**Background**
Our brand sells toys online to families with children of six and up. Customers ask for a remote control walking robot that looks like a character, talks, dances and lights its eyes. Most returns of such toys are for broken limbs after shipping, falling over, or flat batteries. We supply the remote control; this brief covers the robot alone.

**Goals**
- Glide, spin on the spot and walk in visible steps on hard indoor floors, at 0.15 to 0.3 m/s.
- Obey our 38 kHz infrared remote, and a hand held in front of it.
- Let arms, hands and head take poses and hold them, with a 15 g accessory in an outstretched hand.
- Stay standing through its own starts and stops, with both hands loaded.
- Play for one hour on a charge.

**Constraints**
- 200,000 a year. Factory cost at most 10 US dollars, for a shop price of about 35.
- At most 300 mm tall and 500 g, to suit our parcel box.
- Charges from any 5 V USB Type-C cable within three hours, and must not drive while it charges.
- Anything a child can grip withstands a 70 N pull and a 0.34 N m twist, as our toy safety tests require. A child's 10 N push at a hand or a sole does no damage.
- Children can't reach the battery without tools.
- Arrives working after a parcel drop test in its retail box.

## Design

**What the robot really has to do**

The brief asks for walking, but the customer returns a robot that falls. I therefore start from balance. If a foot lifts, the other leg carries up to 500 g from a hip 29 mm off the centre line: 0.5 × 9.81 × 0.029 = 0.14 N m, held at every step. That is close to the stall torque of a small hobby servo, and each leg needs at least two. Four servos leave little of ten dollars for anything else.

So the soles never lift. Each foot has a driven wheel near the toe and a free roller 46 mm behind it, and the sole rides 3 mm off the floor. Both wheels together glide, opposite ways spin, and pulses in turn push one foot ahead of the other. One shared motor would be cheaper still, but couldn't give the spin without a clutch. Two motors it is, and no other joint is powered.

**Legs that step while the body stays upright**

Rigid legs would only glide. Legs hinged freely at hip and knee would fold. I make each leg a parallelogram: a 51 mm thigh, and a black acetal link of the same length 14.5 mm behind it. Body and boot then stay parallel while the thigh swings 12° each way, and the feet can stand 2 × 51 × sin 12° = 21 mm apart. With the sole kept level there is no need for an ankle, so shin and foot are one pair of shells.

Two free parallelograms would still let the body sink forward over both feet. A rocker in the pelvis has an end in each thigh, so one leg goes back as far as the other goes forward.

The worst push is a child's 10 N at a sole, 83 mm under the knee. The link takes 10 × 83 / 14.5 = 57 N. It hangs on a 3.5 mm rod, 12.5 mm out from the rod's seat: 57 × 12.5 / 4.2 mm³ = 170 MPa. No plastic pin of that size survives this, so one cold-headed steel rod runs right through the pelvis and carries both links. The hip pins are of the same steel, 4.5 mm stepped to 4 mm, so that they bear at both ends of a drafted bore.

**A drive that fits a boot**

A 25 mm wheel at 0.15 to 0.3 m/s turns at 115 to 230 rpm. A cheap 130-size motor runs at 9,000 rpm on 3.7 V. Ready-made gearmotors would save work but eat the budget, and at 200,000 a year moulded gears cost little. Four stages, 24/8, 25/10, 25/10 and 26/10, give 48.75 to 1. After the losses in the motor's circuit I count on 167 rpm, or 0.22 m/s. The first stage is a crown gear, so the 25 mm can stands up in the shin.

The wheel gets about 0.65 mN m × 48.75 × 0.63 = 20 mN m. Each wheel carries about 1.25 N, so with a friction of 0.7 the tyre slips at 1.25 × 0.7 × 12.5 = 11 mN m. Under the robot's own weight the wheel therefore slips before the motor stalls. If the wheel jams, 60 mN m puts 9.2 N on the final gear's teeth, about 9.2 / (2.4 × 0.5 × 0.3) = 26 MPa, which acetal takes. A resettable fuse ends the stall.

Gears and gearbox are acetal; the three middle gears turn on 1.5 mm standard steel pins. The gearbox is not handed, so one pair of moulds serves both feet. The tyre is TPE, stretched over a bead on an ABS wheel.

**Poses without motors**

Motorised arms would mean more gear trains, leads and bridges. The child sets them by hand instead, and O-rings hold them. An outstretched arm of about 31 g, centred some 45 mm out, with its accessory 85 mm out needs 0.031 × 9.81 × 45 + 0.015 × 9.81 × 85 = 26 mN m at the shoulder. A 1.5 mm cord squeezed by a fifth gives an estimated 90 mN m. In a parcel drop a joint that isn't at its stop can slip instead of breaking. Each shoulder turns on an acetal hub trapped between the torso's halves; the neck's hub is hollow, with a 6 mm bore for leads.

**Shells and how they are made**

The volume settles injection moulding for nearly every piece. Body and limbs are half shells in ABS, mostly 1.8 mm thick with 1.5° of draft, which open straight along one direction. Closing a pair traps the joint inside it. Snaps would save screws, but a returned toy has to open without breaking, and a child mustn't get in. I use 47 tapping screws of 2.3 mm, in two lengths only. Visor and receiver lens are polycarbonate, since they must pass light. A carrying loop on the back has its legs 5 mm deep in sockets and is screwed from inside.

**One receiver, one cell**

Our remote already needs a 38 kHz receiver. Two infrared lamps, 10 mm to each side of it, let the same receiver see a reflecting hand, so no second kind of sensor is bought. Black tubes keep the lamps' light from leaking straight across.

Running takes about 2 W, so an hour needs 2 Wh. A 600 mAh lithium polymer cell holds 3.7 × 0.6 = 2.2 Wh. At 300 mA it charges in two hours plus the taper. A separate lead tells the motor bridges that USB power is present and holds them asleep.

Motor leads go through 6 mm holes at the hip, down the thigh and past the knee, with slack at each pivot; eye and speaker leads go through the neck. All these holes pass the plugs. The eye lead has a 4-way plug of its own, so it can't be swapped with a motor's or the speaker's.

**Putting it together**

Gearboxes come first, then each boot is closed round gearbox, roller, link and thigh. The pelvis closes round rod and rocker, and the legs are clipped on through its open neck. Legs, arms and the back of the head are laid into the torso's back half with cell and boards. The chest is plugged in and screwed on, then the face, and last the ears are glued over the head's seam. The price is service: the face must come off before the chest, so changing the cell means levering off the ears. That stays open until they get a fixing that opens unharmed.

**Check against the brief**

- Volume: moulding suits 200,000 a year; cavities and cycle times are to be worked out. Cost: not costed; two motors, hand-set arms, moulded gears and shared moulds serve it, but quotes must confirm the 10 dollars.
- Height: met, just under 265 mm of 300. Mass: met, about 420 g of 500 by estimate.
- Speed: met gliding, by calculation, 0.22 m/s of the 0.15 to 0.3 asked. Walking misses it if one foot waits, at 0.22 / 2 = 0.11; the controller must keep the slower wheel above 0.08. Glide, spin and steps follow from the two drives, but moves are timed, without encoders, so the path will drift.
- Remote and hand: provided for; range to be tested.
- Poses with 15 g: met at the shoulder by estimate; all joints to be tested.
- Standing: to be tested. With the centre of mass an estimated 116 mm up and 18 mm behind the axle, the heels lift at 9.81 × 18 / 116 = 1.5 m/s², and at an estimated 0.7 with both hands loaded. The controller ramps at 0.5. Running into an obstacle can still topple it.
- One hour: to be tested; on paper the new cell has only a tenth to spare, which wear soon takes: it needs a larger cell or a lower draw. Charging in three hours: to be tested, since the taper comes on top of two hours. Cables with Type-C at both ends need 5.1 kΩ pull-downs, which the model doesn't show yet. No drive on charge: provided for, checked at final test.
- 70 N pull: on the loop, pulled upward, 332 N mm a leg over 15 mm³ gives 22 MPa, about half of ABS's yield. Pulled straight back, the loop hangs on its two screws; that, other grips and the twist are to be tested. A boot pulled forward at the sole fails: the link takes 70 × 83 / 14.5 = 401 N, and the rod 401 × 12.5 / 4.2 mm³ = 1,190 MPa, long after such steel has bent. Before release each leg needs two overload clutches, at some cost in room and money, that let the thigh swing at the hip and the boot turn at the knee toward the pull before link, rod or rocker is harmed, and a boot must pass the 70 N pull. The model still lacks these clutches. A sideways pull there puts 70 × 134 = 9,380 N mm on the hip, 1,050 MPa if the 4.5 mm pin takes it alone, so the hip must give that way too.
- 10 N push: rod and link are sized for it, but the legs have no overload clutch; to be tested. At a hand, the shoulder's stop has 10 × 85 = 850 N mm to take, its strength not yet worked out.
- Battery access: met, behind the torso's three screws. Parcel drop: to be tested.

Another flaw remains: 0.15 mm of play at each of four pivots, over a 14.5 mm base, lets the body nod by up to 2.4°. The tipping sum must include it, and the pivots fit closer if the heels then lift.

design.py (build123d, millimetres) builds the pieces and their assembly, and ends with product, the parts list, where each made piece names the folder of its shop programs. Its other words: bodies: what moves as one, the first standing still; joins: how the copies of a body hold; joints: a tree, each at 0 in the pose drawn; loops: pins that close a linkage; couples: gears, screws, belts and cables; followers: pushed along until they touch; rolls: how it runs on the floor; cables: drawn only; order: each copy with the way it comes from, and how far; show: about six seconds of the product at work; along: threaded on before the wire is fixed; yearly: how many are made in a year; spec: the ratings, loads, sizes and flows of such a product; drives: what moves each axis; tools: tool points with their payload. Part 1 of 4:

FILE: design.py
"""Gesture-controlled walking toy robot, 265 mm tall: moulded ABS shells, a geared motor in each boot, parallelogram legs and arms posed by hand."""

import math
from bisect import bisect
from functools import cache
from itertools import accumulate

from build123d import *


# Each half shell is drawn with its parting on XY and rises along +Z. Its form is two solids: the outside, with what is
# sunk into it from without, and the inside, with the bosses and ribs left standing. The moulding is the one less the other.
# An outline is a list of corners (x, y) or (x, y, radius). A row is (place, from, to, height) of a section across a limb.
# A shape is that section as corners (share of its width, share of its height, share of the sides that is rounded).

# ---- Mouldings and screws
WALL = 1.8
DRAFT = 1.5
CORE_DRAFT = 0.7
PLAY, CLOSE_PLAY = 0.2, 0.15  # on the diameter; the second at the pivots that keep the robot upright
KNURL_GRIP = 0.015  # how much a hole is under the size of a knurled shaft; the knurl carries the load
LAND = 3  # the parallel length of a bore that a steel pin fits; the rest has draft
REACH = 60  # further than any shell is deep
SCREW_D, SCREW_HEAD_D, SCREW_HEAD_H = 2.3, 4.4, 1.9
SCREW_LONG, SCREW_SHORT = 8, 7
PILOT_D, PILOT_DEPTH, SHORT_PILOT, CLEAR_D = 1.8, 7.5, 6.2, 2.5
BOSS_D, TOWER_D, WELL_D, SEAT_T, SPIGOT = 4.6, 7.4, 4.9, 1.6, 0.8
PIVOT_RING, WRIST_RING, RING_CORD, RING_SQUEEZE = 7.5, 5, 1.5, 0.35  # friction O-rings
WIRE_D, WIRE_SLOT = 0.7, 1.3  # 28 AWG thin-walled, as JST SH contacts take it, and the slot that pinches two abreast
PLUG_WAY = 6  # every hole on the way of a lead lets its plug through
ROUND = [(0, 0.27, 0.5), (0.134, 0.73, 0.5), (0.366, 1, 0.5)]

# ---- Legs: X runs backward, Y up, Z sideways from the seam
LEG_X = 29
HIP, KNEE, ANKLE = (0, 140), (0, 89), (11, 33)
STRIDE = 12
LINK_BACK, LINK_T, LINK_EYE_D, LINK_PIN_D, LINK_PIN_L = 14.5, 3.6, 7, 3.5, 3
LINK_SLEEVE_D, LINK_ROD_HALF, LINK_ROD_SEAT = 6, 31.3, 13.5  # a steel rod runs through both sleeves, and is seated at their roots
LINK_TOP, LINK_FOOT = (HIP[0] + LINK_BACK, HIP[1]), (KNEE[0] + LINK_BACK, KNEE[1])
LINK_PATH = [(16.5, 91), (9.5, 102, 8), (7, 110, 12), (13, 130, 12), (16.5, 138), (12, 142), (5.5, 131, 12), (-2.5, 110, 12), (3.5, 98, 8), (12, 87)]
TONGUE = {"outer": 8, "inner": 12}  # how far the thigh's tongue reaches to each side
KNEE_EAR_D, KNEE_EAR = 19, {"outer": 16.5, "inner": 20.5}
ANKLE_D, ANKLE_FACE = 22, {"outer": 26, "inner": 25}
SOLE_Z = 3
SHIN_ROWS = [(27, -8.5, 30, 21, 21), (37, -10, 30.5, 21.5, 21.5), (50, -12.5, 28.5, 20.5, 21), (62, -15.5, 24.5, 18, 20),
             (72, -19, 19, 16, 18.5), (81.5, -22.5, 12.5, 15, 18), (86, -20, 9.5, 14, 17)]  # height, front, back, outer, inner
SHIN_SHAPE = [(0.012, 0.56, 0.15), (0.2, 0.95, 0.15), (0.5, 1.02, 0.4), (0.8, 0.96, 0.15), (0.985, 0.52, 0.15)]
FOOT_ROWS = [(SOLE_Z, -29.5, 37, 27, 24), (5.5, -38.5, 38.5, 28, 25), (10.5, -44, 39, 28, 25.2), (19, -44.2, 38, 27, 24.8), (24.5, -42, 37, 25.5, 23.8),
             (29.5, -35, 35.5, 22.5, 21.5), (33.5, -23, 33, 17, 17)]  # height, toe, heel, outer, inner
FOOT_SHAPE = [(0.02, 0.48, 0.15), (0.1, 0.75, 0.25), (0.29, 0.96, 0.4), (0.6, 1, 0.4), (0.92, 1, 0.45), (0.99, 0.58, 0.4)]
FOOT_BAND = [(-26, 38), (-25.5, 27.5, 3), (-20, 23.5, 6), (-11, 23, 8), (-4, 16.5, 2), (27, 16.5, 2), (31.5, 24, 3), (42, 26), (42, 14.5), (32, 13.5, 1.5),
             (29, 9, 1.5), (-11.5, 9, 2), (-16, 17.5, 6), (-26, 18.5, 6), (-31.5, 25, 4), (-31.5, 38)]
FOOT_BADGE = [(12, 10.5), (24.5, 10.5), (24.5, 14.7), (21, 14.7), (20, 13), (12, 13)]
INSTEP, INSTEP_HALF = [(-21.8, 27), (-16, 41.5, 5), (-3, 44), (-2, 27)], 10
INSTEP_FLANK = {9: [(-19.5, 29), (-14.5, 40), (-4, 40), (0, 29)], 20: [(-13.5, 30), (-12, 32.5), (-5, 32.5), (-2, 30)]}  # outlines at two depths
INSTEP_HOLLOW = {7: [(-17.5, 27), (-13.6, 38.8), (-2, 38.8), (-2, 27)], 18: [(-12.5, 27.3), (-11.3, 31.6), (-3, 31.6), (-3, 27.3)]}
HEEL_GROOVE, HEEL_GROOVE_DEPTH = (25.2, 33.8, 36, 37), 2.2
CALF_PANEL = [(0.5, 65, 1), (4.4, 54, 1), (14, 49.5, 1), (17.5, 52, 1), (10, 68.5, 1)]
SHIN_SLASHES = [((-1, 62), (7, 70)), ((-0.5, 56.5), (10.5, 66)), ((1, 50.5), (14, 62))]
SPUR, SPUR_HALF = [(6, 91), (14, 94.5, 1), (21, 95.5, 1), (21, 86, 14), (16.5, 77.5, 1), (9, 80)], {"outer": 11, "inner": 14}
SKID = [(-38.5, 6.2), (-38, 1.2, 0.6), (-34.5, 1.2, 1), (-33.5, 4.8)]
BOOT_GRIP, BOOT_SLOT = (-2.2, 69, -0.8, 73.4), (-1.5, 71.2)  # the motor's leads are pushed into the outer half's slot, and the inner half shuts it
BOOT_SCREWS = [KNEE, (-6.5, 51), (-36.5, 15), (30, 27)]
TONGUE_OUTLINE = [(-15, 96), (-15.2, 87, 12), (-12, 80, 6), (-1, 79.5, 6), (8.3, 83, 8), (8.3, 93, 6), (3, 101)]
KNEE_MOUTH = [(-16, 104), (-16, 74), (8, 74), (12, 82, 2), (19, 84, 2), (19, 104)]
THIGH_ROWS = [(92, -23.5, 6.5, 13.5, 18.5), (100, -24.5, 9, 13, 18), (115, -24, 14, 11, 17), (130, -19.8, 18.5, 8.5, 16), (140, -14.8, 18.8, 7, 15),
              (146, -10.5, 16, 6.2, 14.5), (150, -5, 7, 4.2, 14)]  # height, front, back, outer, inner
THIGH_SHAPE = [(0.02, 0.55, 0.2), (0.16, 0.98, 0.2), (0.5, 1.01, 0.4), (0.85, 0.98, 0.2), (0.98, 0.6, 0.2)]
HIP_HOLLOW, HIP_FACE = [(-30, 137), (-11, 124, 8), (11, 124, 8), (30, 135), (30, 160), (-30, 160)], 11.5
THIGH_PANEL = [(-15, 113, 1), (-6, 109.8, 2), (3.8, 111.8, 2), (8, 114.5, 1), (10, 129), (-13.5, 129)]
LINK_SLOT, LINK_WINDOW = (4.5, 85, 18, 107), (9.5, 131, 26, 156, 2)
THIGH_SCREWS = [(-12, 108), (-6, 126)]  # under the cover
COVER = [(-17.5, 102, 9.5), (2, 101, 10), (8.5, 120, 40), (14, 140, 6), (7, 147.5, 8), (-5, 147, 5), (-13.5, 132, 40), (-19.5, 115, 20)]
COVER_LEAN, COVER_BASE, COVER_RISE = 8.6, (120, 9.5), 4.2  # its seat: degrees, a height and the depth there
COVER_SCREW = (2, 139.5)
COVER_SLASHES = [((-12.5, 110.5), (-3, 113.5)), ((-10.5, 116), (-2, 118.7)), ((-8, 121.5), (-1, 123.8))]
COVER_NOTCHES = [((-17, 123.5), (-13.8, 132)), ((7.3, 116.5), (10, 126))]
HIP_PIN_D, HIP_PIN_HEAD, HIP_PIN_L, CLIP_GROOVE, CLIP_T, CLIP_D = 4.5, (7, 1.3), 27, 3.2, 0.6, 7
HIP_TIP_D, HIP_PIN_STEP = 4, 13.4  # the pin is stepped, so that it bears at both ends of a drafted bore
CLIP_LEAN = 9  # the clips are pushed on through the pelvis's open neck, so far in front of the vertical
HIP_BOSS_D, HIP_BOSS_END = 8, 1.35
ROCKER_Z, ROCKER_TIP_D, ROCKER_REACH = 131.5, 5.4, 18.6
HIP_WIRE_HOLE = (-7.4, 141.6)
AXLE, WHEEL_D, WHEEL_W = (-19, 12.5), 25, 11
AXLE_D, AXLE_HALF = 2.5, 21
ROLLER, ROLLER_D, ROLLER_W, PIN_D, ROLLER_PIN_L = (27, 6.5), 13, 10, 2, 20
GEARBOX_PEG, GEARBOX_PEG_D, GEARBOX_HALF = (19.5, 15), 3, 18.6
PELVIS = [(-17, 152.3), (-19, 142, 10), (-15.5, 131, 8), (-7, 126.5, 10), (7, 126.5, 10), (16.5, 132, 10), (18.5, 142, 10), (16.5, 152.3)]
PELVIS_HALF, PELVIS_BOSS_END = 17.2, 2.9
CROTCH_HALF, CROTCH_TOP = 4.8, 138.5
PELVIS_NECK, PELVIS_FLANGE, PELVIS_NECK_HALF = (-9, 148, 9, 162.5), (-10.4, 154.5, 10.4, 157, 0.5), 15  # inside the torso
PELVIS_SCREWS, WAIST_SCREW_Z = [(-9.8, 134.8), (9.8, 134.8), (5, 158.4)], 150
SPINDLE_D, SPINDLE_HALF, SPINDLE_BORE, ROCKER_T, ROCKER_WAIST, ROCKER_NECK, ROCKER_STOP = 5, 3.8, 2, 3.6, 5.5, 2.1, 4.1

# ---- Foot drive, drawn as the legs
MODULE, BACKLASH, SHIFT = 0.5, 0.14, 0.3
MOTOR_TEETH, CROWN_TEETH, PINION_TEETH, SPUR_TEETH, FINAL_TEETH = 8, 24, 10, 25, 26  # 48.75 to 1
TRAIN_ANGLES, MOTOR_ANGLE = (10, 5, 15), 85  # from the axle to each shaft in turn, and on to the motor
GEAR_PIN_D, GEAR_PIN_SHORT, GEAR_PIN_LONG, GEAR_FACE, GEAR_STEP = 1.5, 12, 20, 2.4, 2.8
BOX_PARTING, BOX_WALL, BOX_FLOOR = -7.7, 1.5, -16.9
SECOND_Z = -8  # upper face of the second gear's wheel; each stage lies a step further out
CROWN_IN, CROWN_OUT, CROWN_DISC = 5.6, 6.85, 1.3
MOTOR_D, MOTOR_FLATS, MOTOR_L, MOTOR_NOSE, MOTOR_TAIL, MOTOR_SHAFT_D, MOTOR_SHAFT_L = 20, 15, 25, (6, 1.6), (10, 2), 2, 9.5  # a 130-size can
PINION_FROM, PINION_L, MOTOR_TAG = 4.8, 4.5, (7, 2)
PINION_COLLAR = (5.4, 2.8)  # takes the press fit, so that the thin ring under the teeth is not stretched
BOX_TRAY = [(-28, 5.4, 6), (3, 5.4, 3), (12.5, 11, 5), (12.5, 22, 3), (0, 24, 6), (-17, 23.4, 6), (-28, 20, 6)]
BOX_PLATE = [(-28, 5.4, 6), (9, 5.4, 3), (23, 12.5, 3), (23, 19, 2), (24.5, 27, 3), (20.6, 33, 3), (22.6, 57.5, 2), (14, 65, 3), (7, 65, 3), (-1.6, 59.5, 2), (-3.8, 32, 3), (-10.3, 29.4, 3), (-17, 23.4, 6), (-28, 20, 6)]
BOX_SCREWS, BOX_BOSS_H = [(-6.8, 27), (20.6, 26), (10.8, 61.5)], 7.7
RIM_D, RIM_T, RIM_BEAD, HUB_WALL, TYRE_STRETCH = 20, 1.5, (0.7, 2), 1.5, 0.03
PIN_GRIP = 0.03  # how much the holes of the gears' pins are under size
PIN_FEET, PIN_SPARE = (-19.5, -17, -19), 0.6  # where the pins of third, second and crown gear bottom in the lid; room for ISO 2338's 0.5 of length
GATE_AT, GATE_POCKET_D, GATE_POCKET_DEPTH = (3.5, 0), 2, 0.6  # the spur gears are gated beside their hubs; where little room is left, a pocket sinks the stub
THIRD_BOSS = GEAR_STEP  # reaches down from the case to the third gear, since the wheel leaves no room above; that gear's hub and gate stay under the second gear's wheel
AXLE_BOSS = 0.6  # on the lid's floor, which it keeps clear of the final gear's gate

# ---- Torso: X to the robot's left, Y up, Z out from the seam
SHOULDER, SHOULDER_TILT, SHOULDER_FACE = (44.7, 203.6), 14, 14  # the arm's pivot, its axis' rise, and the torso's side from there
NECK_Z = 216.4
CHEST_ROWS = [(163, 29, 23, 14.5), (169, 32, 26, 15.5), (175, 33.7, 28.8, 16.8), (182, 34.6, 30, 17.6), (188, 34.1, 30.3, 18), (198, 31.65, 29.8, 18),
              (206, 29.65, 27.3, 17.8), (212, 28.15, 21.5, 17), (216, 26.9, 14, 15), (218.3, 25, 7, 11.5)]  # height, half width, front, back
WAIST_ROWS = [(152.3, 24, 18.5, 14), (161, 24.6, 20.3, 14), (164, 26, 21.2, 14), (169, 29, 22.3, 14.2), (176, 31.7, 23.2, 14.5), (181, 32.3, 23.6, 14.7)]
BELT_ROWS = [(152, 26.3, 20.3, 16.2), (155.5, 26.5, 20.5, 16.4), (158.3, 24.9, 19.6, 14.8)]
HUMP_ROWS = [(171, 18.5, 0, 22.3), (176, 20.5, 0, 23.5), (190, 21, 0, 23.8), (205, 21, 0, 23.6), (212, 20.6, 0, 22.8), (220.5, 19.3, 0, 19.8)]
TRUNK_SHAPE = [(0.005, 0.44, 0.5), (0.06, 0.79, 0.4), (0.32, 1, 0.5)]
HUMP_SHAPE = [(0, 0.8, 0.15), (0.055, 1, 0.08)]
COLLAR, COLLAR_DEPTH = [(0, NECK_Z), (17.6, NECK_Z), (19.4, 218.5), (24, 218.7), (24, 226), (0, 226)], 16.6
CHEST_HEM = [(0, 158), (12, 158), (14, 167), (29, 172.8), (40, 177.5), (40, 158), (40, 150), (0, 150)]
TRIM, TRIM_T = [(12.8, 162, 0.5), (40, 162), (40, 177.1), (29.1, 172.4), (14.5, 166.7, 0.5)], 1.35
CHEST_PLATE = [(4.5, 175.5), (14, 173, 2), (24, 179.5, 8), (29.8, 188.3, 1), (25.8, 196, 10), (23.5, 208, 20), (22.3, 222), (18.8, 222), (17, 211, 6), (8.3, 206.3, 1), (5.6, 193.5), (7, 190), (4.2, 181)]
CHEST_PANEL = [(5.6, 178.7), (14, 177.3, 2), (22, 182, 8), (27, 188.6, 1), (24, 195, 10), (21.7, 206, 10), (20.5, 213), (17.6, 209.5, 6), (9, 205.3, 1), (6.4, 193.6), (8.6, 190.6), (8.6, 183), (5.6, 180.8)]
BREASTBONE = [(0, 201.8), (5, 201.8), (6.6, 205.6), (0, 205.6)]
NECK_ROLL = [(0, 206.6), (8.5, 206.8), (15.5, 210), (17, 216), (0, 216)]
PORT_RAYS = (60, 90, 120, 240, 270, 300)
BELLY = [(0, 152.6), (9, 152.6), (12.4, 157), (12.4, 163), (13.6, 167), (9, 175), (0, 175)]
POWER_MOUNT = [(0, 162.3), (5.5, 162.3), (9.3, 168.5), (5.5, 174.5), (0, 174.5)]
BUCKLE = [(3.5, 160.5), (9, 160.5), (15.5, 153.5), (11.5, 149.3), (8, 150.3), (5, 154)]
CODPIECE = [(0, 133), (6.5, 133), (10.3, 138), (10.3, 144), (12.3, 147.5), (9, 155), (0, 155)]
CODPIECE_BADGE = [(0, 135.5), (4, 135.5), (6.7, 138), (6.7, 144.3), (9, 147.5), (4.5, 152.5), (0, 152.5)]
SPINE = [(0, 141.5), (7.5, 141.5), (9, 150), (13.5, 155), (9.8, 161), (9.8, 174), (0, 174)]
SPINE_GROOVE = [(0, 162.5), (2.2, 162.5), (3.5, 181), (0, 181)]
BACK_SLASHES = [((4, 194), (7, 198.5)), ((5.5, 191.5), (9.3, 197.5)), ((5, 186.5), (10.3, 194.5))]
BACK_FIELD = [(0, 184.6), (9.7, 184.6), (12, 194.5), (9.5, 202.5), (0, 202.5)]
BELLY_CREASE, BELT_JOINT = ((4.6, 161.3), (10.2, 161.3)), 20
PORT_Z, PORT_PITCH, PORT_D, PORT_BORE, PORT_FACE = 186.7, 10, 6.4, 4.3, 32.3
POWER_Z, POWER_KEY, POWER_SEAT, POWER_FACE = 168.5, [(0, -3.7), (2.6, -3.7), (4.7, 0), (2.6, 3.7), (0, 3.7)], 24.2, 27.6
MODE_Z, MODE_KEY, MODE_SEAT, MODE_FACE = 196.7, [(0, -3.3), (3.1, -3.3), (3.7, 3.3), (0, 3.3)], 27.3, 31
KEY_FLANGE, KEY_GAP, BEZEL_WEB = 1.25, 0.3, 1.5
EMITTER_D, EMITTER_FLANGE, EMITTER_H, EMITTER_PITCH = 3, (3.8, 1), 5.2, 2.54  # T-1 lamp
RECEIVER_H, LENS_D, LENS_FLANGE = 4, 3.9, (6.4, 1.2)
SENSOR_FACE, SENSOR_SCREWS, BOARD_T = 18, [(-11, 196.5), (11, 176.5)], 1.6
TORSO_SCREWS = [((16.6, 212.3), 8), ((-16.6, 212.3), 8), ((0, WAIST_SCREW_Z), 0)]  # and how far behind the seam boss and tower meet
HANDLE_X, HANDLE_Z, HANDLE_SEAT, HANDLE_OUT, HANDLE_W, HANDLE_H = 10, 209.8, 23.8, 9.5, 4.6, 5.6
HANDLE_ROOT = 5  # how deep its legs stand in their sockets
USB_AT, USB_SLOT, LAMP_AT = (15.1, 199), (3.5, 9.2), (15.1, 192.3)  # opening for a USB Type-C receptacle
CELL, CELL_X, CELL_Z, CELL_SEAT = (25, 31.5, 8), -1.5, 189.3, 21  # size 802530 with its protection board
MAIN_FACE, MAIN_SCREWS = 0.5, [(-16.8, 195.5), (16, 168.5)]
CHARGER_X, CHARGER_T, CHARGER_Z, CHARGER_DEPTH = 12.5, 1, (185, 204.8), (2.4, 22.4)
CHARGER_POST = (CHARGER_X + CHARGER_T / 2, 202.8)  # takes the push of the USB plug
HUB_D, HUB_FLANGE, HUB_BEARING, HUB_LUG_R = 11.4, (14.6, 2.2), 4, 10
HUB_GRIP, HUB_HEAD = 2.25, (15.6, 2)  # the wall that closes on a hub's neck, and the T-head behind it
SHOULDER_KEY, NECK_KEY = (6, 8.6, 3.2), (9, 10.4, PLUG_WAY)  # across the flats, neck and bore of each kind of hub
HUB_RING, HUB_GROOVE = 9, (9.2, 2)  # the bearing squeezes this O-ring by a fifth, for about 90 mN m of friction

# ---- Head: as the torso
HEAD_ROWS = [(208, 9.5, 25.5, 7), (212, 12.5, 27, 10), (216.6, 15.5, 28.2, 13.5), (222, 18, 29, 17), (228, 19.6, 29.5, 21), (236, 20.2, 29.8, 23.3), (244, 20.2, 28.8, 23.3),
             (250, 18.9, 25.8, 21.5), (255, 16.4, 21, 18), (259, 12.6, 14.8, 13.3), (262, 7.6, 8, 7.6), (263.3, 3.2, 3.2, 3.2)]  # height, half width, front, back
HEAD_SHAPE = [(0, 0.42, 0.5), (0.1, 0.8, 0.5), (0.35, 1, 0.5)]
HEAD_FLOOR, CHIN_Z = NECK_Z + 0.15, 211.3
VISOR = [(-15.2, 244.4, 0.6), (-13.3, 226.8, 1.5), (-6, 224.3, 20), (6, 224.3, 20), (13.3, 226.8, 1.5), (15.2, 244.4, 0.6), (0, 243, 90)]
VISOR_PARTING, VISOR_T, VISOR_FLANGE = 20.8, 3, [(0, 226.5), (3, 226.5), (3, 223), (5.4, 223), (5.4, 226.5), (9, 226.5), (9, 245), (0, 245)]
CREST = [(4, 270), (4.4, 255.5), (9, 252.8, 1), (11, 258), (11, 270)]
BACK_CREST = [(4, 270), (3.6, 232), (5.4, 228.5), (8.5, 236, 10), (11, 254, 20), (11, 270)]
BROW = [(0, 248.6), (2.6, 248.6), (4.6, 252.6), (7, 253.4), (6.4, 257.5), (3.2, 257.5), (2.4, 255.6), (0, 255.6)]
JAW = [(0, 209), (9, 209), (12.5, 215, 4), (15.5, 222.5), (13.5, 223.8), (6, 222.5), (0, 222.5)]
CHEEKS = {"front": [(251, -0.6), (250.3, 5, 12), (246.5, 14, 10), (240, 18.5, 6), (226, 18.5, 4), (214, 12), (214, -0.6)],
          "back": [(251, -0.6), (250.5, 4, 12), (247.5, 10.8, 10), (240, 15.5, 10), (233.5, 16, 6), (227.4, 12, 6), (214, 8.6), (214, -0.6)]}  # side views (height, depth)
MOUTH, CHIN_BLOCK = (-4.8, 221.3, 4.8, 223.6, 0.5), [(0, 209), (6.3, 209), (4.8, 220.6), (0, 220.6)]
CHIN, CHIN_SEAT, CHIN_FACE = [(0, 212.4), (3.4, 212.4), (4, 213.8), (2.4, 218.7), (0, 218.7)], 28.6, 30.6
EAR_Z, EAR_D, EAR_SEAT, EAR_FACE = 234.8, 19.6, 18.2, 22.7
VENTS = [(-2.4, z, 2.4, z + 2) for z in (235.5, 239.3, 243.1)] + [(x, z, x + 4, z + 2) for x in (9.6, -13.6) for z in (236.6, 240.4)]
HEAD_SCREWS, MASK_SCREW = [(8.4, 222.6), (-8.4, 222.6)], (0, 230)
CROWN_DOWELS, DOWEL_D, DOWEL_L = [(9.6, 256.5), (-9.6, 256.5)], 2.6, 3
SPEAKER, SPEAKER_MAGNET, SPEAKER_Z, SPEAKER_SEAT = (30, 16, 2.4), (17, 10, 4.5), 242.2, 10.5
EYES = [(hand * x, z) for x, z in ((8.3, 236.4), (8, 233.2), (5, 234.9)) for hand in (1, -1)]
EYE_FACE, MASK_PARTING, MASK_T, LAMP_D, LAMP_H, MASK_PEG = 19.5, 15.5, 1.2, 2, 4.7, (0, 238.2)
MASK = [(0, 224.1), (3, 224.1), (3, 225.4), (20, 225.4), (20, 244.7), (0, 244.7)]
MASK_FIXINGS, MASK_TABS = [(0, 221.4), (0, 247.8)], [(-2.8, 219.1, 2.8, 225.5), (-2.8, 243.3, 2.8, 250.6)]
MASK_STRUTS = [(-2.9, 223, 2.9, 225.7), (-2.9, 243.1, 2.9, 246)]  # from each tab to the mask's face
HEAD_GRIP = (-5.5, 221.6, 5.5, 223)  # its slot pinches the four leads over the neck

# ---- Shoulder caps: origin at the arm's pivot, X along the shoulder's axis, Z forward
CAP = [(0.03 - SHOULDER_FACE, 15.3, 3), (-1, 17, 14), (8.8, 12, 7), (10.8, -3.3, 4), (0, -11, 25), (0.03 - SHOULDER_FACE, -15.2, 2.5)]
CAP_LEVELS = [(-1, 0), (4, 0.25), (7.5, 0.9), (10.5, 2.1), (13, 4.4)]
CAP_PANEL, CAP_FACE = [(-12.7, 10.8, 2), (-2, 10.4, 10), (4.8, 7.4, 3), (6.8, -2.6, 2), (-1, -8.2, 20), (-12.7, -12, 2)], 16
CAP_ROOF = 0.6  # the top wall is this much thicker, for a finger's 50 N
CAP_RIDGE = [(-10.5, 13), (-8, 17.5, 1), (-1, 17.9, 1), (4.5, 13)]
CAP_MOUTH = [(1, 8.3, 3), (17, 9.3), (17, -24), (-11.6, -24), (-11.6, -8, 2)]
# ---- Arms: X runs backward, Y up the limb, Z sideways; the upper arm's origin is its pivot, the others' the elbow
UPPER_ARM_L, WRIST_Y, BARREL_HALF, ELBOW_HALF = 29.3, -36.2, 7.4, 6.3
BARREL_ROWS = [(-BARREL_HALF, -9.6, 8.6, 9.6, 6.4), (0, -10, 9, 10, 6.6), (BARREL_HALF, -9.6, 8.6, 9.6, 6.4)]  # along, bottom, top, outer, inner
ARM_NECK_ROWS = [(-19.5, -7.8, 7.8, 7.6, 7), (-13, -7, 7, 6.8, 6.2), (-4, -6.9, 6.9, 6.6, 5.8)]
CUFF, CUFF_HALF = [(-11.5, -18.8, 1.5), (-7.5, -15, 2), (7, -15, 2), (11.5, -20, 3), (11.5, -27.4, 1), (7, -26.3), (-7.5, -22.6, 2)], {"outer": 11.4, "inner": 9.8}
SPREAD_LUG = (-1, 7.6, 1, 12.1, 6)  # meets the cap's wall when the arm is spread
ARM_SCREW, ARM_JOINT = (0, -8.2), 1.5  # under the pivot, where the cap hides it; boss and tower meet inside the inner half
ELBOW_STOP = [(-4.8, -10), (10.4, -10), (10.4, 2.1, 0.5), (7, 2.9), (-4.8, -1.5)]
ELBOW_EAR_D, ELBOW_EAR, ELBOW_TONGUE_D = 15.5, {"outer": 12.6, "inner": 11.6}, 15
FOREARM_ROWS = [(WRIST_Y, -8.3, 9.3, 10.6, 7.6), (-30, -9.7, 11, 12.3, 8), (-22, -10.8, 12.6, 13.2, 10.4), (-14, -10.2, 13, 12.8, 10.8), (-7.5, -6.2, 12.3, 11.2, 9.6)]  # height, front, back, outer, inner
FOREARM_SHAPE = [(0.02, 0.6, 0.2), (0.22, 0.99, 0.2), (0.5, 1.02, 0.5), (0.8, 0.99, 0.2), (0.98, 0.6, 0.2)]
FOREARM_SLASHES = [((-4.5, -27), (1.5, -22.5)), ((-3.5, -30), (4, -24.5)), ((-1, -32), (4, -28.3))]
FOREARM_SCREW = (0, -26.5)
WRIST_PEG_D, WRIST_FLANGE, WRIST_LUG = 4.9, (8, 2.4), (3.2, 5.5)
# The hand rises toward its palm. Its side views are outlines (up the limb, toward the palm).
HAND_END, HAND_BACK, HAND_HALF = WRIST_Y - 0.1, 8, 11.6
HAND_PLAN = [(-7.7, HAND_END + 1), (7.7, HAND_END + 1), (9.2, -48.8), (HAND_HALF - 0.3, -48.8, 1), (HAND_HALF, -76), (-HAND_HALF, -76), (0.3 - HAND_HALF, -48.8, 1), (-9.2, -48.8)]
PALM = [(HAND_END, 0), (-36.6, 7.8, 2), (-44, 9, 3), (-47.5, 2.4, 2), (-57, 1, 4), (-62.5, 1.6), (-65.4, 0), (-63.9, -6.2, 1), (-61, -HAND_BACK, 1), (-36.6, -HAND_BACK, 0.5)]
FINGER = [(-60, -5.6), (-65.4, -5.6, 1.2), (-66, -4.4), (-69.2, -3.4, 1.2), (-70.3, -1.6), (-70.6, 0), (-70.3, 1.6), (-69.4, 7, 9), (-68, 13, 2.2), (-64.5, 12.6, 2.2), (-64.3, 3.4, 1.5), (-60, 0.6)]
FINGER_PITCH, KNUCKLE, KNUCKLE_D = 5.8, (-61.5, 0), 6.8
PALM_SCREW, PALM_JOINT = (0, -52), 4.2
THUMB_PIVOT, THUMB_X, THUMB_W, THUMB_PIN_L = (-42.3, 5.6), -4.55, 4.6, 8
THUMB_PIN_FROM, THUMB_STEP = -8.2, 1.3  # the second is the face that the friction ring lies on
THUMB = [(2.6, -1.5), (1.8, 3.35), (-1.6, 2.4), (-9.2, -5, 2.5), (-8.4, -11, 3), (-3.4, -17.6, 1.8), (-0.2, -15.2, 1.8), (-3.4, -10.4, 2), (-3.6, -7, 1)]
GLOVE_RIM = -9  # the blue hand back rises from here, away from the palm
GLOVE_ROWS = [(-61.5, -5.5, 5.5, 18.7), (-59.5, -8.6, 8.6, 20), (-54.5, -9.8, 9.8, 21.8), (-51, -11.8, 11.8, 21.8), (-45, -11.2, 11.2, 20.4), (HAND_END - 0.2, -9.9, 9.9, 19)]
GLOVE_SHAPE = [(0, 0.89, 0.07), (0.16, 0.985, 0.4)]
GLOVE_DOTS = [(-3.2, -50.6), (0, -50.8), (3.2, -51)]

MAIN_BOARD = (-20, 164.5, 20, 199.5, 1.5)
SENSOR_BOARD = [(0, 164), (6, 164), (8, 172), (17.2, 172), (17.2, 200.6), (0, 200.6)]
EYE_BOARD = (-10.6, 226, 10.6, 241, 2.5)
SWITCH, BUTTON, KEY_TRAVEL = (4.2, 3.2, 2.5), (2.2, 1), 0.25  # tactile switch on a PTS810 footprint
USB_BODY, USB_MOUTH = (6.8, 8.94, 3.2), 23.6  # USB Type-C receptacle GCT USB4125, 0.2 under the skin; a plug's grip stays 0.45 from its mouth
SIGNAL_PLUG, POWER_PLUG = (2.9, 6), (7.9, 4.5, 8)  # JST SH and JST PH sockets with their plugs in
LEAD_PLUGS = {"left motor": (7, 172), "right motor": (-7, 172), "speaker": (1, 195.5)}
EYE_PLUG, EYE_WAYS = (-7, 195.5), 4  # no other lead has this plug; its two wires take the outer ways, which a narrower plug can't bridge
SENSOR_PLUG, SENSOR_WAYS, CELL_PLUG = (16.5, 183), 7, (-15, 186)
CHARGER_PLUG, CHARGER_WAYS = (10, 195.5), 5  # four wires and an empty way, so that it differs from the eyes' plug
SENSOR_PADS, EYE_PADS, CHARGER_PADS, PAD_PITCH = (15.6, 186), (-6, 230), (6.5, 202), 1.5  # where leads are soldered on

STEP = 2
SWING, SPREAD, ELBOW = {1: -3, -1: 4}, {1: 32, -1: 5}, {1: 16, -1: 83}
SWING_RANGE, SPREAD_RANGE, ELBOW_RANGE, WRIST_RANGE, THUMB_RANGE, NECK_RANGE = (-45, 135), (5, 50), (0, 90), (-90, 90), (-37, 13), (-16, 16)


# ======================================== Drawing aids


def slope(degrees):
    return math.tan(math.radians(degrees))


def polar(radius, degrees, about=(0, 0)):
    return about[0] + radius * math.cos(math.radians(degrees)), about[1] + radius * math.sin(math.radians(degrees))


def flipped(outline):
    return [(-x, *rest) for x, *rest in outline[::-1]]


def both_sides(half):
    """A whole outline from its half on the +X side."""
    return half + [corner for corner in flipped(half) if corner[0]]


def left_and_right(shape):
    """A section's shape from its first half."""
    return shape + [(1 - share, *rest) for share, *rest in shape[::-1]]


def oblong(x0, y0, x1, y1, radius=0):
    return [(x0, y0, radius), (x1, y0, radius), (x1, y1, radius), (x0, y1, radius)]


def stroke(a, b, width):
    """The outline of a round-ended bar from a to b."""
    way = (Vector(b) - Vector(a)).normalized() * (width / 2)
    side = Vector(-way.Y, way.X)
    ends = (Vector(a) - way - side, Vector(b) + way - side, Vector(b) + way + side, Vector(a) - way + side)
    return [(p.X, p.Y, 0.42 * width) for p in ends]


def contour(outline, z=0, inset=0):
    """The outline as a wire at height z, each side moved in by inset."""
    points = [Vector(x, y, z) for x, y, *_ in outline]
    hand = math.copysign(1, sum(a.cross(b).Z for a, b in zip(points, points[1:] + points[:1])))
    ways = [(b - a).normalized() for a, b in zip(points, points[1:] + points[:1])]
    turns = [math.atan2(ways[k - 1].cross(way).Z, ways[k - 1].dot(way)) for k, way in enumerate(ways)]
    points = [p + (Vector(-way.Y, way.X) + way * math.tan(turn / 2)) * (hand * inset) for p, way, turn in zip(points, ways, turns)]
    sides = [(b - a).length for a, b in zip(points, points[1:] + points[:1])]
    radii = [max(c[2] - inset * hand * math.copysign(1, turn), 0.25) if c[2:] and c[2] else 0 for c, turn in zip(outline, turns)]
    wants = [r * abs(math.tan(turn / 2)) for r, turn in zip(radii, turns)]
    shares = [min(1, 0.94 * side / (want + after + 1e-9)) for side, want, after in zip(sides, wants, wants[1:] + wants[:1])]
    backs = [want * min(shares[k - 1], shares[k]) for k, want in enumerate(wants)]
    edges = []
    for k, (p, way, back) in enumerate(zip(points, ways, backs)):
        after = (k + 1) % len(points)
        if back:
            edges.append(Edge.make_tangent_arc(p - ways[k - 1] * back, ways[k - 1], p + way * back))
        edges.append(Edge.make_line(p + way * back, points[after] - way * backs[after]))
    return Wire(edges)


def pad(outline, *levels, smooth=False):
    """A solid that rises through the levels (height, inset) of one outline."""
    return Solid.make_loft([contour(outline, z, inset) for z, inset in levels], ruled=not smooth)


def bar(outline, x0, x1):
    """An outline (y, z) drawn straight along X."""
    return Solid.extrude(Plane.YZ.offset(x0) * Face(contour(outline)), (x1 - x0, 0, 0))


def prism(outline, z0, z1, draft=DRAFT, true_at=None, grow=0):
    """The outline from z0 to z1, narrowing upward by the draft (widening, if that is negative)."""
    true_at = z0 if true_at is None else true_at
    return pad(outline, *[(z, (z - true_at) * slope(draft) - grow) for z in (z0, z1)])


def turned(profile, at=(0, 0, 0), axis=(0, 0, 1)):
    """A solid of revolution through the profile (radius, height), closed along its axis."""
    corners = [(0, profile[0][1])] * bool(profile[0][0]) + list(profile) + [(0, profile[-1][1])] * bool(profile[-1][0])
    section = Face(Plane.XZ.rotated((0, 0, 37)) * contour(corners))
    return Plane(at, z_dir=axis) * Solid.revolve(section, 360, Axis.Z)


def peg(at, d, z0, z1, draft=CORE_DRAFT):
    """A round of diameter d at z0 that narrows upward by the draft."""
    return turned([(d / 2, z0), (d / 2 - (z1 - z0) * slope(draft), z1)], (*at, 0))


def blend(rows, count):
    """Rows at even steps on curves that pass through the given ones and never overshoot them."""
    steps = [math.hypot(b[0] - a[0], max(abs(v - u) for u, v in zip(a[1:], b[1:]))) for a, b in zip(rows, rows[1:])]
    rates = [[(v - u) / h for u, v in zip(a, b)] for a, b, h in zip(rows, rows[1:], steps)]
    leans = [rates[0], *([2 * p * q / (p + q) if p * q > 0 else 0 for p, q in zip(a, b)] for a, b in zip(rates, rates[1:])), rates[-1]]
    runs, out = [0, *accumulate(steps)], []
    for i in range(count):
        k = min(bisect(runs, s := i * runs[-1] / (count - 1)) - 1, len(steps) - 1)
        t, h = (s - runs[k]) / steps[k], steps[k]
        out.append([(1 + 2 * t) * (1 - t) ** 2 * a + t * (1 - t) ** 2 * h * p + t * t * (3 - 2 * t) * b + t * t * (t - 1) * h * q
                    for a, b, p, q in zip(rows[k], rows[k + 1], leans[k], leans[k + 1])])
    return out


def sunk(rows, inset):
    """The rows of the surface that lies inset under the given one (over it, if negative)."""
    fine = blend(rows, 61)
    first, last, out = rows[0][0] + inset, rows[-1][0] - inset, []
    for a, row, b in zip(fine[:1] + fine, fine, fine[1:] + fine[-1:]):
        steep = [min(math.hypot(1, (b[i] - a[i]) / (b[0] - a[0])), 3) for i in (1, 2, 3)]
        out.append([row[0], row[1] + inset * steep[0], row[2] - inset * steep[1], row[3] - inset * steep[2]])
    kept = [row for row in out[::3] if first + 0.05 < row[0] < last - 0.05]
    for place in (first, last):
        k = min(max(bisect([row[0] for row in out], place), 1), len(out) - 1)
        share = min(max((place - out[k - 1][0]) / (out[k][0] - out[k - 1][0]), 0), 1)
        kept.append([place, *(u + (v - u) * share for u, v in zip(out[k - 1][1:], out[k][1:]))])
    return sorted(kept)


def limb(rows, shape, inset=0, along="y", below=1.0, count=12):
    """Half of a sculpted body, lofted through its rows along X or Y, with draft on its sides and ends. It reaches a little below the parting."""
    rows, wires = blend(sunk(rows, inset) if inset else rows, count), []
    below += 0.5 * inset + 0.3 * abs(inset)
    for k, (place, u0, u1, high) in enumerate(rows):
        def spot(share, z):
            u = u0 + (u1 - u0) * share + (1 - 2 * share) * z * slope(DRAFT)
            t = place + (1 - 2 * k / (count - 1)) * z * slope(DRAFT)
            return Vector(u, t, z) if along == "y" else Vector(t, u, z)
        corners = [spot(0, -below), *(spot(share, high * rise) for share, rise, _ in shape), spot(1, -below)]
        poles = [corners[0]]
        for before, corner, after, (_, _, soft) in zip(corners, corners[1:], corners[2:], shape):
            poles += [corner] if soft >= 0.5 else [corner + (before - corner) * soft, corner, corner + (after - corner) * soft]
        poles.append(corners[-1])
        knots = [0, 0, *range(len(poles) - 1), len(poles) - 2, len(poles) - 2]
        wires.append(Wire([Edge.make_bspline(poles, knots, 2), Edge.make_line(corners[-1], corners[0])]))
    return Solid.make_loft(wires)


def under_parting(z=0):
    return Solid.make_box(600, 700, 80, Plane((-300, -300, z - 80)))


def relief(outlines, surface, z0=-0.7, z1=40):
    """Panels that stand on a shell up to the given surface."""
    return [solid for outline in outlines for solid in (prism(outline, z0, z1, CORE_DRAFT, z1 / 2) & surface).solids()]


def engraving(outlines, floor, z0, z1):
    """Grooves and fields that are sunk into a shell down to the given surface."""
    return [solid for outline in outlines for solid in (prism(outline, z0, z1, -CORE_DRAFT, (z0 + z1) / 2) - floor).solids()]


def bore(at, d, z, depth):
    """A drafted hole with a lead-in that goes up from height z."""
    return turned([(d / 2 + 0.35, z - 0.1), (d / 2, z + 0.25), (d / 2 - depth * slope(0.55), z + depth)], (*at, 0))


def boss(at, z, depth=PILOT_DEPTH):
    """A screw boss that hangs from a shell down to height z, with its pilot hole; left standing in the inside."""
    return peg(at, BOSS_D, z, REACH, -0.55) - bore(at, PILOT_D, z, depth)


def socket(at, d, z, depth):
    """A boss down to height z with a bore for a shaft or peg; left standing in the inside."""
    return peg(at, d + 3, z, REACH, -CORE_DRAFT) - bore(at, d, z, depth)

def rib(x0, y0, x1, y1, z):
    """A rib that hangs from a shell down to height z; left standing in the inside."""
    return prism(oblong(x0, y0, x1, y1), z, REACH / 2 + 3, -0.55)


def tower(at, z):
    """The hollow post that meets a boss at height z and takes its end in a socket; left standing in the inside."""
    return peg(at, TOWER_D, z - SPIGOT, REACH, -CORE_DRAFT) - bore(at, BOSS_D + PLAY, z - SPIGOT, SPIGOT)


def well(at, z):
    """The counterbore and clearance hole down a tower that meets its boss at height z; sunk from the outside."""
    seat = z + SEAT_T
    return turned([(CLEAR_D / 2, z - 0.1), (CLEAR_D / 2, seat), (WELL_D / 2, seat), (WELL_D / 2 + (REACH - seat) * slope(0.55), REACH)], (*at, 0))


def stock(at, z):
    """Material for a boss or tower that reaches past the parting, down to height z; added to the outside."""
    return peg(at, TOWER_D + 2, z - 2, -0.2, 0)


def wire_slot(at, turn, depth):
    """A slot with a flared mouth across a rib, that leads are pushed into; added to the inside."""
    half = [(WIRE_SLOT / 2 + 0.6, -0.2), (WIRE_SLOT / 2, 0.6), (WIRE_SLOT / 2 - 0.03, depth)]
    return Pos(*at) * Rot(Z=turn) * bar(both_sides(half), -1.5, 1.5)


def ear(at, d, z0, z1, dish_d, dish, button_d=0):
    """A round ear with a bevelled rim and a dished face, which may hold a domed button."""
    middle = [(button_d / 2, z1 - dish), (button_d / 2 - 0.6, z1 - 0.3, 1.5), (0, z1 - 0.1)] if button_d else []
    return turned([(d / 2, z0), (d / 2 - 0.2, z1 - 1.9, 1), (d / 2 - 1.4, z1, 0.6), (dish_d / 2, z1, 0.4), (dish_d / 2 - 0.4, z1 - dish), *middle], (*at, 0))


def side_rows(rows, side):
    """The rows of the outer or the inner half of a leg or arm."""
    return [(*row[:3], row[3 if side == "outer" else 4]) for row in rows]


def face_rows(rows, face):
    """The rows of the front or the back half of the trunk or head."""
    return [(place, -half, half, front if face == "front" else back) for place, half, front, back in rows]


def moulding(form, flip=False):
    """The piece between the two solids of a form; flip gives the one that rises along -Z."""
    outside, inside = form
    with BuildPart() as piece:
        add(outside)
        add(inside, mode=Mode.SUBTRACT)
        if flip:
            mirror(about=Plane.XY, mode=Mode.REPLACE)
    return piece.part


# ======================================== Legs


@cache
def shin_skin(side, inset=0):
    return limb(side_rows(SHIN_ROWS, side), SHIN_SHAPE, inset, count=14)


@cache
def foot_skin(side, inset=0):
    return limb(side_rows(FOOT_ROWS, side), FOOT_SHAPE, inset, below=1.3, count=16)


@cache
def boot_form(side):
    """Shin and foot in one; the outer half has the bosses, the inner one the screw wells."""
    outer, knee, ankle, gap = side == "outer", KNEE_EAR[side], ANKLE_FACE[side], TONGUE[side] + PLAY
    with BuildPart() as outside:
        add(foot_skin(side))
        add(engraving([FOOT_BAND], foot_skin(side, 0.5), -3, 32), mode=Mode.SUBTRACT)
        if outer:
            add(engraving([FOOT_BADGE], foot_skin(side, 0.85), 20, 32), mode=Mode.SUBTRACT)
        grooves = engraving([stroke(a, b, 1.7) for a, b in SHIN_SLASHES] if outer else [CALF_PANEL], shin_skin(side, 0.7), -3, 28)
        add(shin_skin(side).cut(*grooves, *engraving([oblong(*HEEL_GROOVE)], shin_skin(side, HEEL_GROOVE_DEPTH), -3, 28)))
        add(pad(INSTEP, (-0.8, 0), (INSTEP_HALF - 1.5, 0.4), (INSTEP_HALF, 1.6)))
        add(Solid.make_loft([contour(outline, z) for z, outline in INSTEP_FLANK.items()]))
        add(pad(SPUR, (-0.9, 0), (SPUR_HALF[side] - 2, 0.5), (SPUR_HALF[side], 2.2)))
        add(prism(SKID, -0.5, 1.3))
        add(peg(ANKLE, ANKLE_D + 6, 17, ankle - 1.6, 14))
        add(ear(ANKLE, ANKLE_D + 2.6, 18, ankle, 14.5, 1.4, 10 * outer))
        add(peg(KNEE, KNEE_EAR_D - 4, knee - 1.5, REACH, 0), mode=Mode.SUBTRACT)
        add(ear(KNEE, KNEE_EAR_D, gap - 1, knee, 11, 0.8, 8 * outer))
        add(peg(KNEE, TOWER_D + 1.5, -0.7, gap, 0))
        if not outer:
            add([stock(at, 0) for at in BOOT_SCREWS])
            add([well(at, 0) for at in BOOT_SCREWS], mode=Mode.SUBTRACT)
    with BuildPart() as inside:
        add(under_parting())
        add(foot_skin(side, WALL))
        add(shin_skin(side, WALL) - (prism(oblong(*HEEL_GROOVE), -6, 28, -CORE_DRAFT, 12, WALL - 0.3) - shin_skin(side, HEEL_GROOVE_DEPTH + WALL)))
        add(pad(INSTEP, (-1, WALL), (INSTEP_HALF - WALL, WALL + 0.6)))
        add(Solid.make_loft([contour(outline, z) for z, outline in INSTEP_HOLLOW.items()]))
        add(peg(ANKLE, ANKLE_D - 1, 10, ankle - 1.4 - WALL, 4))
        add(peg(KNEE, KNEE_EAR_D - 2 * WALL, gap - 2, knee - 0.8 - WALL, 6))
        add(prism(KNEE_MOUTH, -1, gap) - prism(oblong(9.2, 70, 30, 100), SPUR_HALF[side] - 2.2, REACH, -DRAFT))
        add(prism(oblong(AXLE[0] - 11.3, -3, AXLE[0] + 11.3, 8), -1, WHEEL_W / 2 + 0.8))
        add(prism(oblong(ROLLER[0] - 7.3, -3, ROLLER[0] + 7.3, 9), -1, ROLLER_W / 2 + 0.4))
        add([(boss if outer else tower)(at, 0) for at in BOOT_SCREWS], mode=Mode.SUBTRACT)
        if not outer:
            x, y = BOOT_SCREWS[1]
            add(rib(x - 8, y - 3, x - 2.7, y + 3, 0.1), mode=Mode.SUBTRACT)
        add(rib(*BOOT_GRIP, 0.05), mode=Mode.SUBTRACT)
        if outer:
            add(wire_slot(BOOT_SLOT, 0, 1.6))
        add(socket(LINK_FOOT, LINK_PIN_D + CLOSE_PLAY, LINK_T / 2 + PLAY, SPUR_HALF[side] - 4), mode=Mode.SUBTRACT)
        add(socket(AXLE, AXLE_D + PLAY, GEARBOX_HALF, AXLE_HALF - GEARBOX_HALF + PLAY), mode=Mode.SUBTRACT)
        add(socket(GEARBOX_PEG, GEARBOX_PEG_D + 0.15, GEARBOX_HALF, 2.8), mode=Mode.SUBTRACT)
        add(socket(ROLLER, PIN_D + 0.15, ROLLER_W / 2 + 0.3, (ROLLER_PIN_L + PIN_SPARE - ROLLER_W) / 2 - 0.3), mode=Mode.SUBTRACT)
    return outside.part, inside.part


def make_left_boot_outer():
    return moulding(boot_form("outer"))


def make_left_boot_inner():
    return moulding(boot_form("inner"), flip=True)


def make_right_boot_outer():
    return moulding(boot_form("outer"), flip=True)


def make_right_boot_inner():
    return moulding(boot_form("inner"))


@cache
def thigh_skin(side, inset=0):
    return limb(side_rows(THIGH_ROWS, side), THIGH_SHAPE, inset, count=16)


def cover_seat():
    height, depth = COVER_BASE
    return Pos(0, height, depth) * Rot(X=-COVER_LEAN) * Pos(0, -height)


def cover_screw_seat():
    """The height at which the cover's screw bears."""
    return COVER_BASE[1] - (COVER_SCREW[1] - COVER_BASE[0]) * slope(COVER_LEAN) + SEAT_T


@cache
def thigh_form(side):
    """The hip pin is pressed into the inner half; the outer one backs its head, and has the screw wells under its cover."""
    outer, tongue = side == "outer", TONGUE[side]
    knee_post = BOSS_D + 2 * (tongue - WALL) * slope(0.55) if outer else TOWER_D + 2 * (tongue - WALL + SPIGOT) * slope(CORE_DRAFT)
    rocker_slot = oblong(HIP[0] - (ROCKER_TIP_D + CLOSE_PLAY) / 2, ROCKER_Z - 2.7, HIP[0] + (ROCKER_TIP_D + CLOSE_PLAY) / 2, ROCKER_Z + 2.7, 0.5)
    with BuildPart() as outside:
        add(thigh_skin(side))
        if not outer:
            add(relief([THIGH_PANEL], thigh_skin(side, -0.8), 8, 24))
        add(peg(KNEE, KNEE_EAR_D + 1.2, tongue - 0.5, REACH, -DRAFT), mode=Mode.SUBTRACT)
        add(pad(TONGUE_OUTLINE, (-0.7, 0), (tongue - 1, 0.3), (tongue, 1)))
        add(peg(KNEE, knee_post + CLOSE_PLAY, tongue - WALL - 0.3, REACH, -CORE_DRAFT), mode=Mode.SUBTRACT)
        if outer:
            add(cover_seat() * prism(COVER, 0, 6, -2 * COVER_LEAN, grow=0.15), mode=Mode.SUBTRACT)
            add([stock(at, 0) for at in THIGH_SCREWS])
            add([well(at, 0) for at in THIGH_SCREWS], mode=Mode.SUBTRACT)
            add(peg(COVER_SCREW, PILOT_D - 0.15, -0.05, 12, -0.55), mode=Mode.SUBTRACT)
        else:
            add(prism(HIP_HOLLOW, HIP_FACE, 22, -20), mode=Mode.SUBTRACT)
            add(prism(oblong(*LINK_WINDOW), -3, 22, -DRAFT), mode=Mode.SUBTRACT)
            add(peg(HIP_WIRE_HOLE, PLUG_WAY, HIP_FACE - WALL - 3, 22, -CORE_DRAFT), mode=Mode.SUBTRACT)
            add(prism(rocker_slot, HIP_FACE - WALL - 1.3, 22, -0.55, HIP_FACE - 1), mode=Mode.SUBTRACT)
    with BuildPart() as inside:
        add(thigh_skin(side, WALL))
        add(peg(KNEE, KNEE_EAR_D + 1.2 + 2 * WALL, tongue - WALL - 0.5, REACH, -DRAFT), mode=Mode.SUBTRACT)
        add(pad(TONGUE_OUTLINE, (-1.5, WALL), (tongue - WALL, WALL + 0.4)))
        add(under_parting())
        add(prism(oblong(*LINK_SLOT), -1, LINK_T / 2 + 0.3))
        add(prism(oblong(-10, 76, -5.5, 85), -1, 1.6))
        if outer:
            add(prism(oblong(*LINK_WINDOW), -1, LINK_T / 2 + 0.9))
            add([tower(at, 0) for at in THIGH_SCREWS], mode=Mode.SUBTRACT)
            add([peg(COVER_SCREW, BOSS_D, 0.05, REACH, -CORE_DRAFT), rib(HIP[0] - 3.2, HIP[1] - 0.8, HIP[0] + 0.5, HIP[1] + 0.8, 0.05)], mode=Mode.SUBTRACT)
        else:
            add(prism(HIP_HOLLOW, HIP_FACE - WALL, 22, -20, grow=WALL - 0.5), mode=Mode.SUBTRACT)
            add([boss(at, 0) for at in THIGH_SCREWS], mode=Mode.SUBTRACT)
            add(peg(HIP, HIP_BOSS_D, HIP_BOSS_END, REACH, -CORE_DRAFT), mode=Mode.SUBTRACT)
            add(prism(rocker_slot, HIP_FACE - WALL - 1, 22, -CORE_DRAFT, grow=2), mode=Mode.SUBTRACT)
            add(rib(HIP[0] - 0.7, HIP[1], HIP[0] + 0.7, THIGH_ROWS[-1][0], HIP_BOSS_END + 1), mode=Mode.SUBTRACT)
            r = (HIP_PIN_D - KNURL_GRIP) / 2
            add(turned([(r + 0.4, HIP_BOSS_END - 0.05), (r + 0.06, HIP_BOSS_END + 0.3), (r, HIP_FACE - LAND), (r, HIP_FACE + 0.05)], (*HIP, 0)))
    return outside.part, inside.part


def make_left_thigh_outer():
    return moulding(thigh_form("outer"))


def make_left_thigh_inner():
    return moulding(thigh_form("inner"), flip=True)


def make_right_thigh_outer():
    return moulding(thigh_form("outer"), flip=True)


def make_right_thigh_inner():
    return moulding(thigh_form("inner"))


@cache
def cover_form():
    seat, bearing = cover_seat(), cover_screw_seat()
    with BuildPart() as outside:
        add(seat * pad(COVER, (-0.5, -0.1), (COVER_RISE - 2, 0.6), (COVER_RISE - 0.4, 2.2), (COVER_RISE, 3.2)))
        add(seat * pad(COVER, (COVER_RISE - 0.4, 4.3), (COVER_RISE + 0.5, 3.6)), mode=Mode.SUBTRACT)
        add([seat * prism(stroke(a, b, 1.3), COVER_RISE - 1, COVER_RISE + 1, -12) for a, b in COVER_SLASHES], mode=Mode.SUBTRACT)
        add([seat * prism(stroke(a, b, 2), 1.4, COVER_RISE + 1, -10) for a, b in COVER_NOTCHES], mode=Mode.SUBTRACT)
        add(well(COVER_SCREW, bearing - SEAT_T).fuse(peg(COVER_SCREW, CLEAR_D, bearing - 3, bearing - 1, 0)), mode=Mode.SUBTRACT)
    with BuildPart() as inside:
        add(seat * pad(COVER, (-1, 2.1), (COVER_RISE - 2.2, 3.6)))
        add(peg(COVER_SCREW, TOWER_D, 0, REACH, -CORE_DRAFT), mode=Mode.SUBTRACT)
        add(seat * under_parting())
    return outside.part, inside.part


def make_left_thigh_cover():
    return moulding(cover_form())


def make_right_thigh_cover():
    return moulding(cover_form(), flip=True)


def make_leg_link():
    """The rear side of the parallelogram: an eye for the rod in the pelvis, and pins for the boot's spur."""
    with BuildPart() as link:
        with BuildSketch():
            add(Face(contour(LINK_PATH)))
            with Locations(LINK_TOP, LINK_FOOT):
                Circle(LINK_EYE_D / 2)
            with Locations(LINK_TOP):
                Circle((LINK_PIN_D + CLOSE_PLAY) / 2, mode=Mode.SUBTRACT)
        extrude(amount=LINK_T / 2, both=True)
        end = LINK_T / 2 + LINK_PIN_L - PLAY
        add(turned([(LINK_PIN_D / 2 - 0.3, -end), (LINK_PIN_D / 2, 0.3 - end), (LINK_PIN_D / 2, end - 0.3), (LINK_PIN_D / 2 - 0.3, end)], (*LINK_FOOT, 0)))
    return link.part


@cache
def pelvis_form(screwed):
    """One side of the pelvis, with its hip bearing, the sleeve of the link rod and half of the rocker's bearings. The rod is pressed into the half with the bosses."""
    shoulder, shelf, post = LEG_X - LINK_T / 2 - PLAY, ROCKER_T / 2 + 2 * PLAY, TOWER_D / 2 + 0.3
    rod, pin, tip = (LINK_PIN_D + (0.05 if screwed else -KNURL_GRIP)) / 2, (HIP_PIN_D + CLOSE_PLAY) / 2, (HIP_TIP_D + CLOSE_PLAY) / 2
    with BuildPart() as outside:
        add(pad(PELVIS, (-1, 0), (10, 0.3), (10.8, 1.1), (PELVIS_HALF - 1.2, 1.3), (PELVIS_HALF, 2.2)))
        add(pad(PELVIS, (-0.9, -0.6), (CROTCH_HALF - 0.8, -0.5), (CROTCH_HALF + 0.2, 0.5)) & prism(oblong(-25, 120, 25, CROTCH_TOP), -2, 8))
        add(prism(oblong(*PELVIS_NECK), -0.8, PELVIS_NECK_HALF, CORE_DRAFT))
        add(prism(oblong(*PELVIS_FLANGE), -0.6, PELVIS_NECK_HALF + 0.8, CORE_DRAFT))
        add(peg(LINK_TOP, LINK_SLEEVE_D, 9, shoulder, 0.55))
        add(turned([(rod, LINK_ROD_SEAT + LAND), (rod + 0.1, shoulder + 0.1)], (*LINK_TOP, 0)), mode=Mode.SUBTRACT)
        add(turned([(tip, PELVIS_BOSS_END - 0.1), (tip + 0.1, PELVIS_HALF - LAND - 1), (pin, PELVIS_HALF - LAND), (pin, PELVIS_HALF - 0.3), (pin + 0.35, PELVIS_HALF + 0.05)], (*HIP, 0)), mode=Mode.SUBTRACT)
        add(peg(HIP_WIRE_HOLE, PLUG_WAY, PELVIS_HALF - WALL - 0.3, 20, -DRAFT), mode=Mode.SUBTRACT)
        add(prism(oblong(-ROCKER_STOP, ROCKER_Z - shelf + PLAY, ROCKER_STOP, ROCKER_Z + shelf - PLAY, 0.3), PELVIS_HALF - WALL - 0.3, 20, -DRAFT), mode=Mode.SUBTRACT)
        if screwed:
            add([well(at, SPIGOT) for at in PELVIS_SCREWS], mode=Mode.SUBTRACT)
        else:
            add([peg(at, BOSS_D + 1, -SPIGOT - 1, -0.2, 0) for at in PELVIS_SCREWS])
    with BuildPart() as inside:
        add(under_parting())
        add(pad(PELVIS, (-1, WALL), (9.5, WALL + 0.3), (PELVIS_HALF - WALL, WALL + 1.3)))
        add(prism(oblong(PELVIS_NECK[0] + WALL, PELVIS_NECK[1], PELVIS_NECK[2] - WALL, PELVIS_NECK[3] + 2), -1, PELVIS_NECK_HALF - WALL, CORE_DRAFT))
        reach = PELVIS_SCREWS[1][0] - 1.6
        add([rib(-reach, ROCKER_Z + shelf, reach, ROCKER_Z + shelf + 1.6, 0.05), rib(-5, ROCKER_Z - shelf - 2, 5, ROCKER_Z - shelf, 0)], mode=Mode.SUBTRACT)
        add(turned([((SPINDLE_D + CLOSE_PLAY) / 2, -SPINDLE_HALF - 0.1), ((SPINDLE_D + CLOSE_PLAY) / 2, SPINDLE_HALF + 0.5)], (HIP[0], ROCKER_Z, 0), (0, 1, 0)))
        add([peg(HIP, HIP_BOSS_D, PELVIS_BOSS_END, REACH, -0.55), peg(LINK_TOP, LINK_SLEEVE_D + 0.9, 0.05, REACH, -0.55)], mode=Mode.SUBTRACT)
        add([rib(HIP[0] - 1.6, ROCKER_Z + shelf + 1, HIP[0] + 1.6, HIP[1], PELVIS_BOSS_END + 0.5), rib(HIP[0], HIP[1] - 0.7, LINK_TOP[0], HIP[1] + 0.7, PELVIS_BOSS_END + 2)], mode=Mode.SUBTRACT)
        if screwed:
            add([prism(stroke((x, y), (1.35 * x, y - 4), 3.4), 0.05, 30, -0.55) for x, y in PELVIS_SCREWS[:2]], mode=Mode.SUBTRACT)
            add([peg(at, TOWER_D, 0.05, REACH, -CORE_DRAFT) for at in PELVIS_SCREWS], mode=Mode.SUBTRACT)
            add([bore(at, BOSS_D + PLAY, 0, SPIGOT) for at in PELVIS_SCREWS])
        else:
            add([peg(at, BOSS_D, -SPIGOT, REACH, -0.55) for at in PELVIS_SCREWS], mode=Mode.SUBTRACT)
            add([bore(at, PILOT_D, -SPIGOT, PILOT_DEPTH) for at in PELVIS_SCREWS])
        add(turned([(rod + 0.6, -0.1), (rod + 0.3, 0.4), (rod + 0.15, LINK_ROD_SEAT - 0.5), (rod, LINK_ROD_SEAT), (rod, LINK_ROD_SEAT + LAND)], (*LINK_TOP, 0)))
        add(bar([(WAIST_SCREW_Z - post - 0.3, -1), (WAIST_SCREW_Z + post + 0.3, -1), (WAIST_SCREW_Z + post, post, 3), (WAIST_SCREW_Z - post, post, 3)], -25, 25))
    return outside.part, inside.part


def make_pelvis_left():
    return moulding(pelvis_form(True))


def make_pelvis_right():
    return moulding(pelvis_form(False), flip=True)


def make_link_rod():
    """Carries both leg links and dowels the halves of the pelvis; knurled where it is pressed in."""
    return dowel(LINK_PIN_D, LINK_ROD_HALF, -LINK_ROD_HALF)


def rocker_turn(step):
    """How far the rocker has turned when the legs stand at this angle."""
    return math.degrees(math.asin((HIP[1] - ROCKER_Z) * slope(step) / ROCKER_REACH))
